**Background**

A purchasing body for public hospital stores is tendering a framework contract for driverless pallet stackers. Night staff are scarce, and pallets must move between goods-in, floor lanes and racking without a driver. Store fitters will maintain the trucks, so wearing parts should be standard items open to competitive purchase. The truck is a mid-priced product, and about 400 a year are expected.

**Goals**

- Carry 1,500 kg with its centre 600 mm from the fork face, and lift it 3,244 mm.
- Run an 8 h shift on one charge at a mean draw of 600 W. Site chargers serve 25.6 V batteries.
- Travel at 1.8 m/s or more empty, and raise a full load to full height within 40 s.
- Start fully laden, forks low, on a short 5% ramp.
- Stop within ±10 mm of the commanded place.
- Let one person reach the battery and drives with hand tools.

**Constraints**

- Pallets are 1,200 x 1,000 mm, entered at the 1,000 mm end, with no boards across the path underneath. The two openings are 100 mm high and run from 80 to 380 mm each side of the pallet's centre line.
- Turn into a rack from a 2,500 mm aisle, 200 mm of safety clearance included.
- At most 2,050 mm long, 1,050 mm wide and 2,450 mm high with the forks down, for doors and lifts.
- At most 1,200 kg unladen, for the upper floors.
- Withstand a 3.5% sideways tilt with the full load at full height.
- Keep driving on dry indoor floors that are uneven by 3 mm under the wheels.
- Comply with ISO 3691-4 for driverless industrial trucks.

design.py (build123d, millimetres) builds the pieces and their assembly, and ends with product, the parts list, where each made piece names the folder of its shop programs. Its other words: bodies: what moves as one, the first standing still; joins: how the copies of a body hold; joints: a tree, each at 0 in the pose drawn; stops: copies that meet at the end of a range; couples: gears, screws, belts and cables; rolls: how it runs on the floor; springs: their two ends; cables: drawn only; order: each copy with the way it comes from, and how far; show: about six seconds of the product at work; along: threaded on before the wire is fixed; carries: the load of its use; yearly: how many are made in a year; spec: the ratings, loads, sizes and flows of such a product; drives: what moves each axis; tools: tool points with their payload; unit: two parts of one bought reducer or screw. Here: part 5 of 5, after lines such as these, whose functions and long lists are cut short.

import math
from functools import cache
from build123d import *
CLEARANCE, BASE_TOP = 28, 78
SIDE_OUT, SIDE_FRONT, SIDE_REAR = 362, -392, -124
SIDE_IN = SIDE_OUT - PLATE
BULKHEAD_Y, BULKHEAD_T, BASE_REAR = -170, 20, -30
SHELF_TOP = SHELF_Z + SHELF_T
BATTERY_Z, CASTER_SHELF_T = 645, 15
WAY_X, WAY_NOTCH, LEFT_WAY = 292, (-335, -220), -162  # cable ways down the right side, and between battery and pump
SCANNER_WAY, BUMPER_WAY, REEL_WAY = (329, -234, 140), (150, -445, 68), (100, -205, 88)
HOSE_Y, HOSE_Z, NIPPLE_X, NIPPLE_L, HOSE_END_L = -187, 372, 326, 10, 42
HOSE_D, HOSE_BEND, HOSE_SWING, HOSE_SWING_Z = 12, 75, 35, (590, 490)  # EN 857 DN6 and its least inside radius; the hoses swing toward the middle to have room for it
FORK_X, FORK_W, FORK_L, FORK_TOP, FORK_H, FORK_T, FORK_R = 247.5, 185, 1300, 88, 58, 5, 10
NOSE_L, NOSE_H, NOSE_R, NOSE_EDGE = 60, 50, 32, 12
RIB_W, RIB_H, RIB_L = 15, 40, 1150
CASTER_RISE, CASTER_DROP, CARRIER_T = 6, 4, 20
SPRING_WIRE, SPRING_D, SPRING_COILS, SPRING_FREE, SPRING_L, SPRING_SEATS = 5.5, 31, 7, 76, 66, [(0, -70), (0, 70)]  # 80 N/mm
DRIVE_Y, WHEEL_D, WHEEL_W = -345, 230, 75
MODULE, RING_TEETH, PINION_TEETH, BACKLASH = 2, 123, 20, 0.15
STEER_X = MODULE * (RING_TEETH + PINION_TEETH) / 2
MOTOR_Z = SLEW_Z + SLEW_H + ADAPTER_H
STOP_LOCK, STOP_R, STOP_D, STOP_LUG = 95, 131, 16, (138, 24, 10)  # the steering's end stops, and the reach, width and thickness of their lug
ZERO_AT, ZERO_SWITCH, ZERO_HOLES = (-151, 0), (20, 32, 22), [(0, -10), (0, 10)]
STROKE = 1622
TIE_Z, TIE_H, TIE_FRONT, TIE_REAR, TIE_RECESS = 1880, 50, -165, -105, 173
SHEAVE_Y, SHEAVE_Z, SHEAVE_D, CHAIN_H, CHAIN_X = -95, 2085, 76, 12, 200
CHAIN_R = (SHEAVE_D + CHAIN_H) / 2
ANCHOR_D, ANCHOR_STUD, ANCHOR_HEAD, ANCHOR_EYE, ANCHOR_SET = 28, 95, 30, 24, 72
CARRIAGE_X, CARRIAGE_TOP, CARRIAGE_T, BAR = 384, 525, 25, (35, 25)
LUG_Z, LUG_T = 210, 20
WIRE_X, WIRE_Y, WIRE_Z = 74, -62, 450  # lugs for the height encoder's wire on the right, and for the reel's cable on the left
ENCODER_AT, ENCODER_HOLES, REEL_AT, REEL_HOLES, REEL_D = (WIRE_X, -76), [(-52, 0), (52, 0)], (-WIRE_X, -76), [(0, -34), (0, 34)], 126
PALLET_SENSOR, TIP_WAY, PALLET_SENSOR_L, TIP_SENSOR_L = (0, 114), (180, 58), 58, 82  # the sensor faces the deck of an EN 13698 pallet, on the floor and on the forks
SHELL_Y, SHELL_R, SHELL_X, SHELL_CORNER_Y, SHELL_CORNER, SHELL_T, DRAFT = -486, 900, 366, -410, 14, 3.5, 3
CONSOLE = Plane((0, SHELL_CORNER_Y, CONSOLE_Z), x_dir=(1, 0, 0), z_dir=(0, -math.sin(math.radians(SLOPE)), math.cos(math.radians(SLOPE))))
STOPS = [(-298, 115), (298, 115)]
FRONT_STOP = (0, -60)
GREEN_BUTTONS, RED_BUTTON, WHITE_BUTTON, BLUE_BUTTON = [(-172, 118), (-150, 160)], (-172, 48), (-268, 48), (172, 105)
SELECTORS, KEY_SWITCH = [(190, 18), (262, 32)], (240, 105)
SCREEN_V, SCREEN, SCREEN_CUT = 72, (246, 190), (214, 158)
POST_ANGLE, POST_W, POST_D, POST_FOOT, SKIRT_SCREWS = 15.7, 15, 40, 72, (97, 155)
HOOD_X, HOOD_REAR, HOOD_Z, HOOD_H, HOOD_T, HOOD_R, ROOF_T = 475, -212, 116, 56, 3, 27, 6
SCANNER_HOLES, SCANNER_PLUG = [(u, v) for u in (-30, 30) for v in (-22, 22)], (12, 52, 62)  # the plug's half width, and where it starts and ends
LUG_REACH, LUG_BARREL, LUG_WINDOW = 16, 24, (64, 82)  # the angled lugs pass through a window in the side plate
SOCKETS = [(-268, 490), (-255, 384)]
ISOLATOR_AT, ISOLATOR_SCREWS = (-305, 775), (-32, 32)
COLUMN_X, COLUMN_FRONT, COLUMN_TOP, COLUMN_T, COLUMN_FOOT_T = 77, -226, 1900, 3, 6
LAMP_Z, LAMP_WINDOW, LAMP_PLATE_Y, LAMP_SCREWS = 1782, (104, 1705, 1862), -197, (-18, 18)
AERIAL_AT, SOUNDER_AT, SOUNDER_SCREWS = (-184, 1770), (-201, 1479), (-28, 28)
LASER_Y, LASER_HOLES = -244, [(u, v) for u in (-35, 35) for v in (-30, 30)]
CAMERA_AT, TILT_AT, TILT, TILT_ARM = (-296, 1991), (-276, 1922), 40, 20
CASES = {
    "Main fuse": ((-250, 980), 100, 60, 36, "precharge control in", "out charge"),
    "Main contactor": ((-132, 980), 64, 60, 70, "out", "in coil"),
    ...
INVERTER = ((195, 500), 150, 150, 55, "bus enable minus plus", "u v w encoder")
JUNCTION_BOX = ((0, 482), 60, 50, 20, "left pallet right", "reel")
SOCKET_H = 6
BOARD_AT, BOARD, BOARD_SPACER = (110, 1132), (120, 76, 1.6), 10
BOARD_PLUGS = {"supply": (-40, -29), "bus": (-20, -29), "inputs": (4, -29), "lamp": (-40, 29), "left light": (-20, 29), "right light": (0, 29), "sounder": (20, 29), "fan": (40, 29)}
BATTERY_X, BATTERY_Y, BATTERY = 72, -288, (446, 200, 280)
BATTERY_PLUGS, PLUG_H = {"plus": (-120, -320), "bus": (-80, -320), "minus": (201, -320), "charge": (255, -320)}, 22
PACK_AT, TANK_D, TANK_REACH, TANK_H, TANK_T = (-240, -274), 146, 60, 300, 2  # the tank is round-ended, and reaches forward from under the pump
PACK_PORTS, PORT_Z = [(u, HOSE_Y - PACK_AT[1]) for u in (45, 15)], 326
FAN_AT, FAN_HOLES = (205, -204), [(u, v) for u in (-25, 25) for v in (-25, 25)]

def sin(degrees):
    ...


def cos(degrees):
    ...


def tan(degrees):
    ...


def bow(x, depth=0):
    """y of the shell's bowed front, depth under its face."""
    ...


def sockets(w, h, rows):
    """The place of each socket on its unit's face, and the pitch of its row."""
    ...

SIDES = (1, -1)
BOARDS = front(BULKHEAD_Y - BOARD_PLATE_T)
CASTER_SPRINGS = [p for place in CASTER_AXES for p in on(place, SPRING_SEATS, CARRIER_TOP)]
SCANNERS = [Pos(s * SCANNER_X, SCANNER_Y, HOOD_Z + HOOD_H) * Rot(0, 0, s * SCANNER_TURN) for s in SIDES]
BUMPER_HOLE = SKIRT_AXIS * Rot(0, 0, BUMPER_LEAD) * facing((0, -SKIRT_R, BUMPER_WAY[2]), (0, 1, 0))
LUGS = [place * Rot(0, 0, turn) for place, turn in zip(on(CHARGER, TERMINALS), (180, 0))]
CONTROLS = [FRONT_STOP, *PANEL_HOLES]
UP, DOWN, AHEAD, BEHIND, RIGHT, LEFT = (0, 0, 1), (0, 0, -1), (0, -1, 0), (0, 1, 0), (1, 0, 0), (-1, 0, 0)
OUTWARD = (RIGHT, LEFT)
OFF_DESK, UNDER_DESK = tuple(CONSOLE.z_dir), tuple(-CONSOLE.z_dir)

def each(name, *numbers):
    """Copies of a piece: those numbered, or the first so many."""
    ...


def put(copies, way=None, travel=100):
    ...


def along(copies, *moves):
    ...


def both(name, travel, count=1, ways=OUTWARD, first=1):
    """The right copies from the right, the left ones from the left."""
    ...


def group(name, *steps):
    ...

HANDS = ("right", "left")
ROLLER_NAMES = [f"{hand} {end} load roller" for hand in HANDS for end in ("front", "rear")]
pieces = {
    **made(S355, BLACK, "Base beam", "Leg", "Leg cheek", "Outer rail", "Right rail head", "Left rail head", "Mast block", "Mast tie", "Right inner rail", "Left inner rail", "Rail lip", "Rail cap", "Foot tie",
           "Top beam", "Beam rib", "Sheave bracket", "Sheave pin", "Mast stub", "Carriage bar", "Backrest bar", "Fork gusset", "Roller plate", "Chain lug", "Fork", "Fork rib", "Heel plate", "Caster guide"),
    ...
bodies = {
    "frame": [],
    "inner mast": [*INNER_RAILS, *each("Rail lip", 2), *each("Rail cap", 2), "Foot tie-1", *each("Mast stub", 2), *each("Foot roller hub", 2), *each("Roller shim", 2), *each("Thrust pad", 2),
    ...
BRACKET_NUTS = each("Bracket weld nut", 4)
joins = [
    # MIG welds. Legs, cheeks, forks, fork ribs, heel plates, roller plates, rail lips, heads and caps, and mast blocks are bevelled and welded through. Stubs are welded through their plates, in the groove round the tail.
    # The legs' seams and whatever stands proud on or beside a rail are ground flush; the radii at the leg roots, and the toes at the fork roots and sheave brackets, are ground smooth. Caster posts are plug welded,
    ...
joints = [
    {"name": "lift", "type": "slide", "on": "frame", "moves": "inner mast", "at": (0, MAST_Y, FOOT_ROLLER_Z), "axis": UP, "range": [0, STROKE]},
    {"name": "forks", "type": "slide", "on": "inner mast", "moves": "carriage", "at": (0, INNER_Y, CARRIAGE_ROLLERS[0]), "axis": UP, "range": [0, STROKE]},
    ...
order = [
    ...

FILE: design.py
    group("skirt", put("Skirt-1"), put("Bumper rail-1", AHEAD, 50), put("Grommet-1", tuple(-Plane(BUMPER_HOLE).z_dir), 15), put("Bumper-1", AHEAD, 50)),
    put("@skirt", AHEAD, 150), *(put(each("Skirt screw", 2 * k + 1, 2 * k + 2), (s * sin(POST_ANGLE), -cos(POST_ANGLE), 0), 30) for k, s in enumerate(SIDES)),
    put("Battery-1", AHEAD, 350), put(each("Battery screw", 3), UP, 25),
    *(group(f"bracket {k}", put(f"Shell bracket-{k}"), put(nut_copy, OUTWARD[k < 3], 15)) for k, nut_copy in enumerate(BRACKET_NUTS, 1)),
    group("shell", put("Shell-1"), put("Shield-1", AHEAD, 40), put("Right light band-1", (0.7, -0.7, 0), 40), put("Left light band-1", (-0.7, -0.7, 0), 40), put(["Right light bar-1", "Left light bar-1"], BEHIND, 250),
          *(put(f"@bracket {k}", OUTWARD[k < 3], 60) for k in (1, 2, 3, 4))),
    group("console", put("Console tray-1"), put(["Console rim-1", "Console panel-1"], OFF_DESK, 20), put(["Screen-1", "Screen glass-1"], OFF_DESK, 50), put(each("Screen nut", 4), UNDER_DESK, 40), put(each("Stop collar", 3), OFF_DESK, 20),
          put([*each("Emergency stop button", 3), *each("Start button", 2), "Pause button-1", "Power button-1", "Reset button-1", *each("Mode selector", 2), "Key switch-1"], OFF_DESK, 60), put(each("Ring nut", len(CONTROLS)), UNDER_DESK, 50)),
    put("@console", OFF_DESK, 120), put(each("Console screw, nylon patch", 4), OFF_DESK, 25),
    along("@shell", tuple(-110 * CONSOLE.y_dir), (0, -300, 0)), *both("Shell screw", 25, 2),
]


def lead(d, finish, *corners, radius=None):
    """A cable along straight runs, with bends of the given radius or of 3.2 diameters. A name among the corners is the body that carries those after it."""
    body, points, through = "frame", [], []
    for corner in corners:
        if isinstance(corner, str):
            body = corner
        else:
            points.append((body, Vector(corner)))
    ways = [(b - a).normalized() for (_, a), (_, b) in zip(points, points[1:])]
    for k, (body, p) in enumerate(points):
        before, after = ways[max(k - 1, 0)], ways[min(k, len(ways) - 1)]
        reach = (radius or 3.2 * d) * tan(before.get_angle(after) / 2)
        for spot, way in ((p - before * reach, before), (p + after * reach, after)):
            if not through or (spot - Vector(through[-1][1])).length > 0.5:
                through.append([body, tuple(spot), tuple(way)])
    return {"d": d, "finish": finish, "through": through}


def socket_places(name, case, face):
    (x, z), w, h, depth, *rows = case
    return {f"{name}: {socket}": (x + u, face - depth - SOCKET_H, z + v) for socket, (u, v, _) in sockets(w, h, rows).items()}


PLUGS = {**{socket: at for name, case in CASES.items() for socket, at in socket_places(name, case, BOARDS.position.Y).items()},
         **socket_places("Inverter", INVERTER, BULKHEAD_Y), **socket_places("Junction box", JUNCTION_BOX, -CARRIAGE_T),
         **{f"Signal board: {name}": tuple((BOARDS * Pos(*BOARD_AT, BOARD_SPACER + BOARD[2] + 7) * Pos(*at)).position) for name, at in BOARD_PLUGS.items()}}
BATTERY_TOP, WAY_TOP, UNDER_SHELF, COLUMN_WAY = BATTERY_Z + BATTERY[2] + PLUG_H, 962, 600, (130, -246, 1296)


def out_of(socket, lane):
    """A socket, then the corner straight before it in the plane y = lane."""
    x, _, z = PLUGS[socket]
    return [PLUGS[socket], (x, lane, z)]


def into(socket, lane):
    return out_of(socket, lane)[::-1]


def link(d, finish, start, end, lane):
    return lead(d, finish, *out_of(start, lane), *into(end, lane))


def from_battery(plug, z, aside=0):
    x, y = BATTERY_PLUGS[plug]
    return [(x, y + aside, BATTERY_TOP), (x, y + aside, z)]


def to_charging_socket(aside):
    pole = CHARGING + (0, aside, 0)
    return [pole + (-22, 0, 24), pole + (-22, 0, 0), pole]


def down(socket, lane, x, y, z=UNDER_SHELF):
    """From a socket across to a cable way, and down it to z."""
    return [*out_of(socket, lane), (x, y, WAY_TOP), (x, y, z)]


def up_the_column(socket, lane, rank, x, y):
    """From a socket past the screen and over the units to the opening in the deck."""
    way_x, way_y, z = COLUMN_WAY
    return [*out_of(socket, lane), (way_x + 8 * rank, way_y, z - rank), (x, y, z - rank)]


def under_desk(finish, point, depth, socket, lane):
    """From the back of a control to a socket."""
    back, below = (CONSOLE.from_local_coords((*point, -depth - more)) for more in (0, 14))
    return lead(4, finish, back, below, (below.X, min(below.Y, lane), below.Z - 36), *into(socket, lane))


def over_sheave(x):
    """Up from the tie, over a sheave and down to the carriage."""
    return [["frame", (x, SHEAVE_Y - CHAIN_R, TIE_Z + ANCHOR_SET + ANCHOR_HEAD), UP], ["inner mast", (x, SHEAVE_Y - CHAIN_R, SHEAVE_Z), UP], ["inner mast", (x, SHEAVE_Y, SHEAVE_Z + CHAIN_R), BEHIND],
            ["inner mast", (x, SHEAVE_Y + CHAIN_R, SHEAVE_Z), DOWN], ["carriage", (x, SHEAVE_Y + CHAIN_R, LUG_Z - LUG_T / 2 + ANCHOR_SET + ANCHOR_HEAD), DOWN]]


def hose(s, x):
    """From the port at x down behind the tank, and across to a burst valve."""
    upper, lower = HOSE_SWING_Z
    return lead(HOSE_D, DARK, (x, HOSE_Y, SHELF_TOP + PORT_Z - HOSE_END_L), (x, HOSE_Y, upper), (x + HOSE_SWING, HOSE_Y, lower), (x + HOSE_SWING, HOSE_Y, HOSE_Z),
                (s * (NIPPLE_X - HOSE_END_L), HOSE_Y, HOSE_Z), radius=HOSE_BEND + HOSE_D / 2)


def motor_loop(d, finish, u, v, z, *onward):
    """From the motor's terminal box in a bow over the steering axis, which has the slack for both locks."""
    top = MOTOR_Z + 150  # the bow hangs free, and is drawn held to the frame
    rise = lead(d, finish, "steering", (u, DRIVE_Y + v, top), (u, DRIVE_Y + v, top + 50))["through"]
    bow = [["frame", (u, DRIVE_Y + v - 56, z), AHEAD], ["frame", (70, DRIVE_Y - 30 + u, z), RIGHT]]
    return {"d": d, "finish": finish, "through": rise + bow + lead(d, finish, *onward)["through"]}


def to_inverter(d, finish, u, v, z, socket, lane):
    x = PLUGS[socket][0]
    return motor_loop(d, finish, u, v, z, (x, DRIVE_Y + 20, z), (x, lane, z), *into(socket, lane))


def scanner_lead(s, socket, lane):
    """Down inside the side plate, out through it, and round into the side of the scanner's plug."""
    (x, y, z), (half, back, end) = SCANNER_WAY, SCANNER_PLUG
    bend, plug = ((SCANNERS[s < 0] * Pos(s * u, (back + end) / 2, z - HOOD_Z - HOOD_H)).position for u in (half + 32, half))
    return lead(6, YELLOW, *out_of(socket, lane), (s * x, lane, 1090), (s * x, y, WAY_TOP - 60), (s * x, y, z), (bend.X, y, z), bend, plug)


def to_base(s, y):
    """Through the drive shelf and the bulkhead to a unit on the base beam."""
    x, way, z = REEL_WAY
    return [(s * x, way, UNDER_SHELF - 200), (s * x, way, z), (s * x, y, z)]


def tip_lead(s, socket):
    """Over the gusset, through the carriage plate, then sheltered between the fork's top and its inner rib."""
    x, level, rib, shelter = s * TIP_WAY[0], FORK_TOP - NOSE_H / 2, s * (FORK_X - FORK_W / 2 + FORK_T + RIB_W - 4), FORK_TOP - FORK_T - FORK_R + 2.5
    start = out_of(socket, -66)
    return lead(4, GREY, "carriage", *start, (start[0][0], -66, 425), (s * 45, -38, 350), (x, -38, 350), (x, -50, 250), (x, -50, TIP_WAY[1]), (x, 30, TIP_WAY[1]),
                (x, 80, shelter), (rib, 130, shelter), (rib, 1050, shelter), (s * FORK_X, 1160, level), (s * FORK_X, FORK_L - 1 - TIP_SENSOR_L, level))


RED, DARK, GREY, YELLOW, GREEN, ORANGE = "#b3201c rubber", "black rubber", "#4a4c50 rubber", "#d8b41c rubber", "#2f7a4c rubber", "#d9701e rubber"
PACK_X, PACK_Y = PACK_AT
VALVE_Z, PUMP_STUDS = SHELF_TOP + 335, SHELF_TOP + 570
ISOLATOR_X, ISOLATOR_TOP = 21 - SIDE_IN, ISOLATOR_AT[1] + 42
PLUS_LUG, MINUS_LUG = ((place * Pos(LUG_REACH, 0, -LUG_BARREL)).position for place in LUGS)
CHARGING, PENDANT = (Vector(SIDE_OUT - 38, y, z) for y, z in SOCKETS)

# Rails
#   Battery, 25.6 V, 300 A, 600 A for 30 s: battery > isolator > 355 A fuse > main contactor > safety contactor > bus bars, 50 mm2. The loads are 280 A rated and 520 A at peak.
#     The bars feed the inverter (traction motor 100 A, 300 A peak) and the pump controller (pump motor 150 A; lowering valve) by 35 mm2, and the steering driver (20 A, 60 A peak) through a 40 A fuse.
#     The precharge relay fills the drivers' capacitors through 10 ohm before the contactors close.
#   Charging, 100 A: plus plate > charge contactor > 125 A fuse > input stud of the main fuse > isolator > battery; minus plate > bus bars.
#     The computer closes the contactor only when docked and when the battery allows it over CAN; at all other times the plates are dead.
#   Hand charging, 30 A: charging socket > 40 A fuse > the battery's charging port, past isolator and contactors. The plug's pilot closes that port and wakes a flat battery; without it the socket is dead.
#   Control, 24 V, 10 A: input stud of the main fuse > 15 A fuse > control relay > DC converter > computer, safety controller, network switch, wireless client, screen and signal board.
#     With the key on, the power button pulls the relay in, and it holds itself. A second press, the key, or a battery down to 10% makes the computer shut down and let it go;
#     the key alone drops it after 30 s. With the relay open, nothing draws on the battery.
#   The safety controller reads three stops, bumper, two scanners, key, reset, the pendant's enabling switch, wheel speed, steering angle, zero switch, fork height and the three fork sensors.
#     It picks the scanners' fields and the speed limit from them. It holds both contactors and reads their mirror contacts, enables each of the three drivers in two channels, and feeds the brake:
#     a trip takes off the torque, drops the brake and opens both contactors. Warning fields, height and sensors reach the computer over Ethernet.
#   The computer reads buttons, selectors, the pendant's levers, battery and inertial sensor, and commands the drivers and the signal board over CAN. The inverter reads the traction motor's encoder.
#     The steering servo's encoder has two outputs: one for its driver, which commutates and positions by it, and one for the safety controller.
#   The network switch carries data and 24 V to the navigation laser and both cameras, and has a spare port for service.
#   The signal board switches lamp, light bars, sounder and fan, and reads three status outputs of the safety controller.
# Ties every 200 mm hold the fixed runs, and are left out
cables = [
    # Two leaf chains LH0844, 44 kN each, drawn as round cords, simplified. Height encoder's wire; hoses
    *({"d": CHAIN_H, "finish": "blackened steel", "through": over_sheave(s * CHAIN_X)} for s in SIDES),
    lead(1, "steel", (WIRE_X, WIRE_Y, BASE_TOP + 98), "carriage", (WIRE_X, WIRE_Y, WIRE_Z)),
    *(hose(s, PACK_X + u) for s, (u, _) in zip(SIDES, PACK_PORTS)),

    # Battery rail
    lead(13, RED, *from_battery("plus", 990), (ISOLATOR_X, BATTERY_PLUGS["plus"][1], 990), (ISOLATOR_X, BATTERY_PLUGS["plus"][1], ISOLATOR_TOP)),
    lead(13, RED, (ISOLATOR_X, -290, ISOLATOR_TOP), (ISOLATOR_X, -290, WAY_TOP), *into("Main fuse: in", -290)),
    link(13, RED, "Main fuse: out", "Main contactor: in", -294),
    link(13, RED, "Main contactor: out", "Safety contactor: in", -300),
    link(13, RED, "Safety contactor: out", "Bus bars: feed+", -299),
    lead(13, DARK, *from_battery("minus", PLUGS["Bus bars: battery-"][2]), PLUGS["Bus bars: battery-"]),
    link(4, RED, "Main fuse: precharge", "Precharge relay: in", -245),
    link(4, RED, "Precharge relay: out", "Bus bars: precharge+", -258),
    lead(11, RED, *down("Bus bars: traction+", -382, 323, -327), *into("Inverter: plus", -348)),
    lead(11, DARK, *down("Bus bars: traction-", -362, 335, -300), *into("Inverter: minus", -340)),
    link(11, RED, "Bus bars: pump+", "Pump controller: plus", -309),
    link(11, DARK, "Bus bars: pump-", "Pump controller: minus", -278),
    link(7, RED, "Bus bars: steering+", "Steering fuse: in", -238),
    link(7, RED, "Steering fuse: out", "Steering driver: plus", -253),
    link(7, DARK, "Bus bars: steering-", "Steering driver: minus", -248),

    # Charging
    lead(11, RED, PLUS_LUG, (302, PLUS_LUG.Y, PLUS_LUG.Z), (302, PLUS_LUG.Y, WAY_TOP), PLUGS["Charge contactor: in"]),
    link(11, RED, "Charge contactor: out", "Charge fuse: in", -368),
    link(11, RED, "Charge fuse: out", "Main fuse: charge", -255),
    lead(11, DARK, MINUS_LUG, (302, MINUS_LUG.Y, MINUS_LUG.Z), (302, -282, 400), (302, -282, 945), *into("Bus bars: charge-", -272)),
    link(4, GREY, "Computer: charger", "Charge contactor: coil", -270),
    lead(6, RED, *down("Socket fuse: in", -321, 336, -264, 580), *to_charging_socket(4)),
    lead(6, RED, *from_battery("charge", PLUGS["Socket fuse: out"][2], 11), *into("Socket fuse: out", -232)),
    lead(6, DARK, *from_battery("charge", 983, -11), (341, -277, 983), (341, -277, 580), *to_charging_socket(-4)),  # minus and pilot
    lead(5, GREY, *from_battery("bus", 1087), *into("Computer: battery", -265)),

    # Motors, brake, encoders and valve
    to_inverter(9, ORANGE, 18, 86, 617, "Inverter: u", -260),
    to_inverter(9, ORANGE, 0, 86, 617, "Inverter: v", -264),
    to_inverter(9, ORANGE, -18, 86, 617, "Inverter: w", -262),
    to_inverter(6, GREEN, 9, 73, 596, "Inverter: encoder", -281),
    motor_loop(6, YELLOW, -9, 73, 604, (200, DRIVE_Y - 39, 604), (301, -320, 604), (301, -320, WAY_TOP), *into("Safety controller: brake", -389)),
    lead(11, RED, *out_of("Pump controller: motor+", -332), (PACK_X + 22, -332, 1009), (PACK_X + 22, -332, PUMP_STUDS), (PACK_X + 22, PACK_Y - 5, PUMP_STUDS)),
    lead(11, DARK, *out_of("Pump controller: motor-", -353), (PACK_X - 22, -353, 1044), (PACK_X - 22, -353, PUMP_STUDS), (PACK_X - 22, PACK_Y - 5, PUMP_STUDS)),
    lead(4, GREY, (PACK_X - 20, PACK_Y - 112, VALVE_Z), (PACK_X - 20, PACK_Y - 130, VALVE_Z), (PACK_X - 20, PACK_Y - 130, 993), *into("Pump controller: valve", -264)),
    lead(8, ORANGE, *down("Steering driver: motor", -243, 312, -253, 524), (STEER_X, -253, 524), (STEER_X, DRIVE_Y + 46, 524)),
    lead(5, GREEN, *down("Steering driver: encoder", -248, 301, -242, 550), (STEER_X, DRIVE_Y + 50, 550), (STEER_X, DRIVE_Y + 27, 550)),
    lead(5, YELLOW, *down("Safety controller: angle", -346, 317, -236, 550), (STEER_X + 70, DRIVE_Y, 550), (STEER_X + 27, DRIVE_Y, 550)),
    lead(4, YELLOW, *down("Safety controller: zero", -271, LEFT_WAY, -310), (ZERO_AT[0], DRIVE_Y, 500), (ZERO_AT[0], DRIVE_Y, SHELF_TOP + ZERO_SWITCH[2])),

    # Control rail and data
    link(5, RED, "Main fuse: control", "Control fuse: in", -263),
    link(5, RED, "Control fuse: out", "Control relay: in", -237),
    link(5, DARK, "Bus bars: control-", "Control relay: minus", -237),
    link(5, RED, "Control relay: out", "DC converter: plus", -258),
    link(5, DARK, "Control relay: return", "DC converter: minus", -252),
    link(4, GREY, "Control relay: hold", "Computer: power", -286),
    link(4, GREY, "DC converter: computer", "Computer: supply", -256),
    link(4, GREY, "DC converter: safety", "Safety controller: supply", -255),
    link(4, GREY, "DC converter: switch", "Network switch: supply", -326),
    link(4, GREY, "DC converter: wireless", "Wireless client: supply", -242),
    link(4, GREY, "DC converter: board", "Signal board: supply", -232),
    under_desk(GREY, (-60, SCREEN_V), 30, "DC converter: screen", -279),
    under_desk(GREY, (-40, SCREEN_V), 30, "Computer: screen", -302),
    link(6, GREEN, "Computer: net", "Network switch: computer", -389),
    link(6, GREEN, "Safety controller: net", "Network switch: safety", -263),
    link(6, GREEN, "Wireless client: net", "Network switch: wireless", -240),
    link(4, GREY, "Computer: inertial", "Inertial sensor: bus", -270),
    link(4, GREY, "Inertial sensor: onward", "Signal board: bus", -247),
    link(4, GREY, "Computer: drives", "Pump controller: bus", -264),
    link(4, GREY, "Pump controller: onward", "Steering driver: bus", -244),
    lead(4, GREY, *down("Steering driver: onward", -282, 322, -274), *into("Inverter: bus", -278)),
    lead(5, GREY, *down("Computer: pendant", -382, 310, -280, 460), (300, PENDANT.Y + 4, 430), (300, PENDANT.Y + 4, PENDANT.Z), PENDANT + (0, 4, 0)),
    under_desk(GREY, WHITE_BUTTON, 38, "Control relay: button", -291),
    under_desk(GREY, (KEY_SWITCH[0] - 5, KEY_SWITCH[1] - 5), 38, "Control relay: key", -240),  # its second contact
    under_desk(GREY, RED_BUTTON, 38, "Computer: pause", -270),
    under_desk(GREY, GREEN_BUTTONS[0], 38, "Computer: start", -308),
    under_desk(GREY, GREEN_BUTTONS[1], 38, "Computer: resume", -303),
    under_desk(GREY, SELECTORS[0], 38, "Computer: mode", -303),
    under_desk(GREY, SELECTORS[1], 38, "Computer: task", -289),

    # Stop circuit
    link(5, YELLOW, "Safety controller: main", "Main contactor: coil", -281),
    link(5, YELLOW, "Safety controller: second", "Safety contactor: coil", -310),
    link(4, YELLOW, "Safety controller: precharge", "Precharge relay: coil", -295),
    link(4, YELLOW, "Safety controller: pump", "Pump controller: enable", -259),
    link(4, YELLOW, "Safety controller: steering", "Steering driver: enable", -256),
    lead(4, YELLOW, *down("Safety controller: traction", -292, 323, -259), *into("Inverter: enable", -276)),
    link(4, YELLOW, "Safety controller: board", "Signal board: inputs", -290),
    scanner_lead(1, "Safety controller: right", -274),
    scanner_lead(-1, "Safety controller: left", -293),
    lead(4, YELLOW, *down("Safety controller: bumper", -321, 314, -315, 360), (BUMPER_WAY[0] + 60, BUMPER_WAY[1] + 25, 360), (*BUMPER_WAY[:2], 360), BUMPER_WAY, (BUMPER_HOLE * Pos(0, 0, -38)).position),
    lead(5, YELLOW, *down("Safety controller: pendant", -285, 316, -288, 460), (300, PENDANT.Y - 3, 430), (300, PENDANT.Y - 3, PENDANT.Z), PENDANT - (0, 3, 0)),
    lead(6, YELLOW, *down("Safety controller: height", -317, 302, -262, 612), (*REEL_WAY[:2], 612), *to_base(1, ENCODER_AT[1] - 35)),
    under_desk(YELLOW, STOPS[0], 44, "Safety controller: left-stop", -270),
    under_desk(YELLOW, FRONT_STOP, 44, "Safety controller: front-stop", -269),
    under_desk(YELLOW, STOPS[1], 44, "Safety controller: right-stop", -333),
    under_desk(YELLOW, KEY_SWITCH, 38, "Safety controller: key", -276),
    under_desk(YELLOW, BLUE_BUTTON, 38, "Safety controller: reset", -266),

    # Signals
    lead(4, GREY, *out_of("Signal board: right light", -324), (180, -324, 1140), (180, bow(180, SHELL_T + 5), 1140)),
    lead(4, GREY, *out_of("Signal board: left light", -257), (-180, -257, 1140), (-180, bow(180, SHELL_T + 5), 1140)),
    lead(4, GREY, *out_of("Signal board: fan", -292), (FAN_AT[0] + 50, -225, 1255), (FAN_AT[0] + 50, FAN_AT[1], 1302), (FAN_AT[0] + 30, FAN_AT[1], 1302)),
    lead(4, GREY, *up_the_column("Signal board: lamp", -250, -7, 0, -184), (0, -184, LAMP_Z), (0, LAMP_PLATE_Y - COLUMN_T, LAMP_Z)),
    lead(4, GREY, *up_the_column("Signal board: sounder", -286, -6, 28, -200), (28, -200, 1360), (62, SOUNDER_AT[0], 1410), (62, SOUNDER_AT[0], SOUNDER_AT[1] - 35)),
    lead(3, DARK, *up_the_column("Wireless client: right", -244, -3, 38, AERIAL_AT[0]), (38, *AERIAL_AT), (COLUMN_X - 10, *AERIAL_AT)),
    lead(3, DARK, *up_the_column("Wireless client: left", -220, 13, -38, AERIAL_AT[0]), (-38, *AERIAL_AT), (10 - COLUMN_X, *AERIAL_AT)),

    # Head
    lead(6, GREEN, *up_the_column("Network switch: laser", -265, 2, 12, -178), (12, -170, 1700), (12, -170, 2060), (12, LASER_Y + 53, 2060)),
    lead(6, GREEN, *up_the_column("Network switch: camera", -298, 8, -12, -178), (-12, -178, CAMERA_AT[1]), (-12, CAMERA_AT[0] + 12, CAMERA_AT[1])),
    lead(6, GREEN, *up_the_column("Network switch: depth", -328, -4, 22, -178), (22, -178, TILT_AT[1] + 66 * sin(TILT)), *((22, TILT_AT[0] + r * cos(TILT), TILT_AT[1] + r * sin(TILT)) for r in (66, 22))),

    # Forks: the reel's spring pays the cable out and takes it in, whatever the chains' stretch
    lead(5, YELLOW, *down("Safety controller: forks", -260, LEFT_WAY, -305), (-REEL_WAY[0], REEL_WAY[1], UNDER_SHELF - 100), *to_base(-1, REEL_AT[1] - 25)),
    lead(5, DARK, (-WIRE_X, WIRE_Y, BASE_TOP + REEL_D + 14), "carriage", (-WIRE_X, WIRE_Y, WIRE_Z + 50), *into("Junction box: reel", -84)),
    tip_lead(1, "Junction box: right"),
    tip_lead(-1, "Junction box: left"),

    lead(4, GREY, "carriage", *out_of("Junction box: pallet", -76), (PALLET_SENSOR[0], -76, PALLET_SENSOR[1]), (PALLET_SENSOR[0], -1 - PALLET_SENSOR_L, PALLET_SENSOR[1])),
]

product = {
    "name": "Driverless pallet stacker 1.5 t",
    "yearly": 400,
    "pieces": pieces,
    "bodies": bodies,
    "joins": joins,
    "joints": joints,
    "stops": [
        *({"joint": "lift", "at": at, "between": ["Cylinder rod-1", "Cylinder barrel-1"]} for at in (0, STROKE)),  # the left cylinder stops with the right
        *({"joint": "steering", "at": at, "between": ["Steering lug-1", f"Stop pin-{k}"]} for k, at in ((1, -STOP_LOCK), (2, STOP_LOCK))),  # the controller steers within 90 degrees
        *({"joint": f"{hand} suspension", "at": at, "between": between} for k, hand in enumerate(HANDS, 1)
          for at, between in ((CASTER_RISE, [f"Caster post-{k}", f"Caster guide-{k}"]), (-CASTER_DROP, [f"Caster carrier-{k}", f"Spring screw, thread lock-{2 * k}"]))),
    ],
    "springs": [{"copy": f"Caster spring-{k}", "from": [f"{HANDS[k > 2]} suspension", tuple(place.position)], "to": ["frame", tuple(place.position + (0, 0, SPRING_L))]} for k, place in enumerate(CASTER_SPRINGS, 1)],
    "couples": [
        {"follows": "forks", "drive": "lift", "ratio": 1, "cable": True},  # the two leaf chains
        {"follows": "steering pinion", "drive": "steering", "ratio": -RING_TEETH / PINION_TEETH, "between": ["Steering pinion-1", "Ring gear-1"]},
        {"follows": "steering rotor", "drive": "steering pinion", "ratio": 35, "between": ["Steering rotor-1", "Steering shaft-1"], "unit": True},
        {"follows": "layshaft", "drive": "traction", "ratio": -4, "between": ["Gearbox layshaft-1", "Gearbox output-1"], "unit": True},
        {"follows": "traction rotor", "drive": "layshaft", "ratio": -4, "between": ["Gearbox input-1", "Gearbox layshaft-1"], "unit": True},
    ],
    "drives": [
        {"joint": "lift", "by": ["Cylinder barrel-1", "Cylinder rod-1"], "rated": 36600, "peak": 40700, "speed": 50, "brake": True},  # both cylinders together at 180 and 200 bar; the brake is the check valve
        {"joint": "steering", "by": ["Steering motor-1", "Steering rotor-1"], "rated": 235, "peak": 600, "speed": 84},
        {"joint": "traction", "by": ["Traction stator-1", "Traction rotor-1"], "rated": 90, "peak": 270, "speed": 1000, "brake": True},  # starts laden on a slope of 5%
    ],
    "tools": [{"on": "Fork-1", "at": (FORK_X, 600, FORK_TOP), "payload_kg": 750}, {"on": "Fork-2", "at": (-FORK_X, 600, FORK_TOP), "payload_kg": 750}],
    "rolls": {"along": AHEAD, "driven_by": "traction",
              "wheels": [["traction", "Drive wheel-1"], *([f"{hand} caster wheel", f"Caster wheel-{k}"] for k, hand in enumerate(HANDS, 1)), *([name, f"Load roller-{k}"] for k, name in enumerate(ROLLER_NAMES, 1))]},
    "cables": cables,
    "order": order,
    "carries": [{"on": each("Fork", 2), "newtons": 14700}],
    "show": [{"move": {"traction": -400}, "seconds": 1.5}, {"move": {"lift": 100}, "seconds": 0.6}, {"move": {"steering": 60}, "seconds": 0.6}, {"move": {"steering": 0}, "seconds": 0.6},
             {"move": {"traction": 0}, "seconds": 1.2}, {"light": True, "move": {"lift": STROKE}, "seconds": 2}, {"move": {"lift": 0}, "seconds": 1.5}],
    "spec": {"grams": 1000000, "size": [950, 1862, 2215], "volts": 25.6, "watts": 600, "run_hours": 8},
}
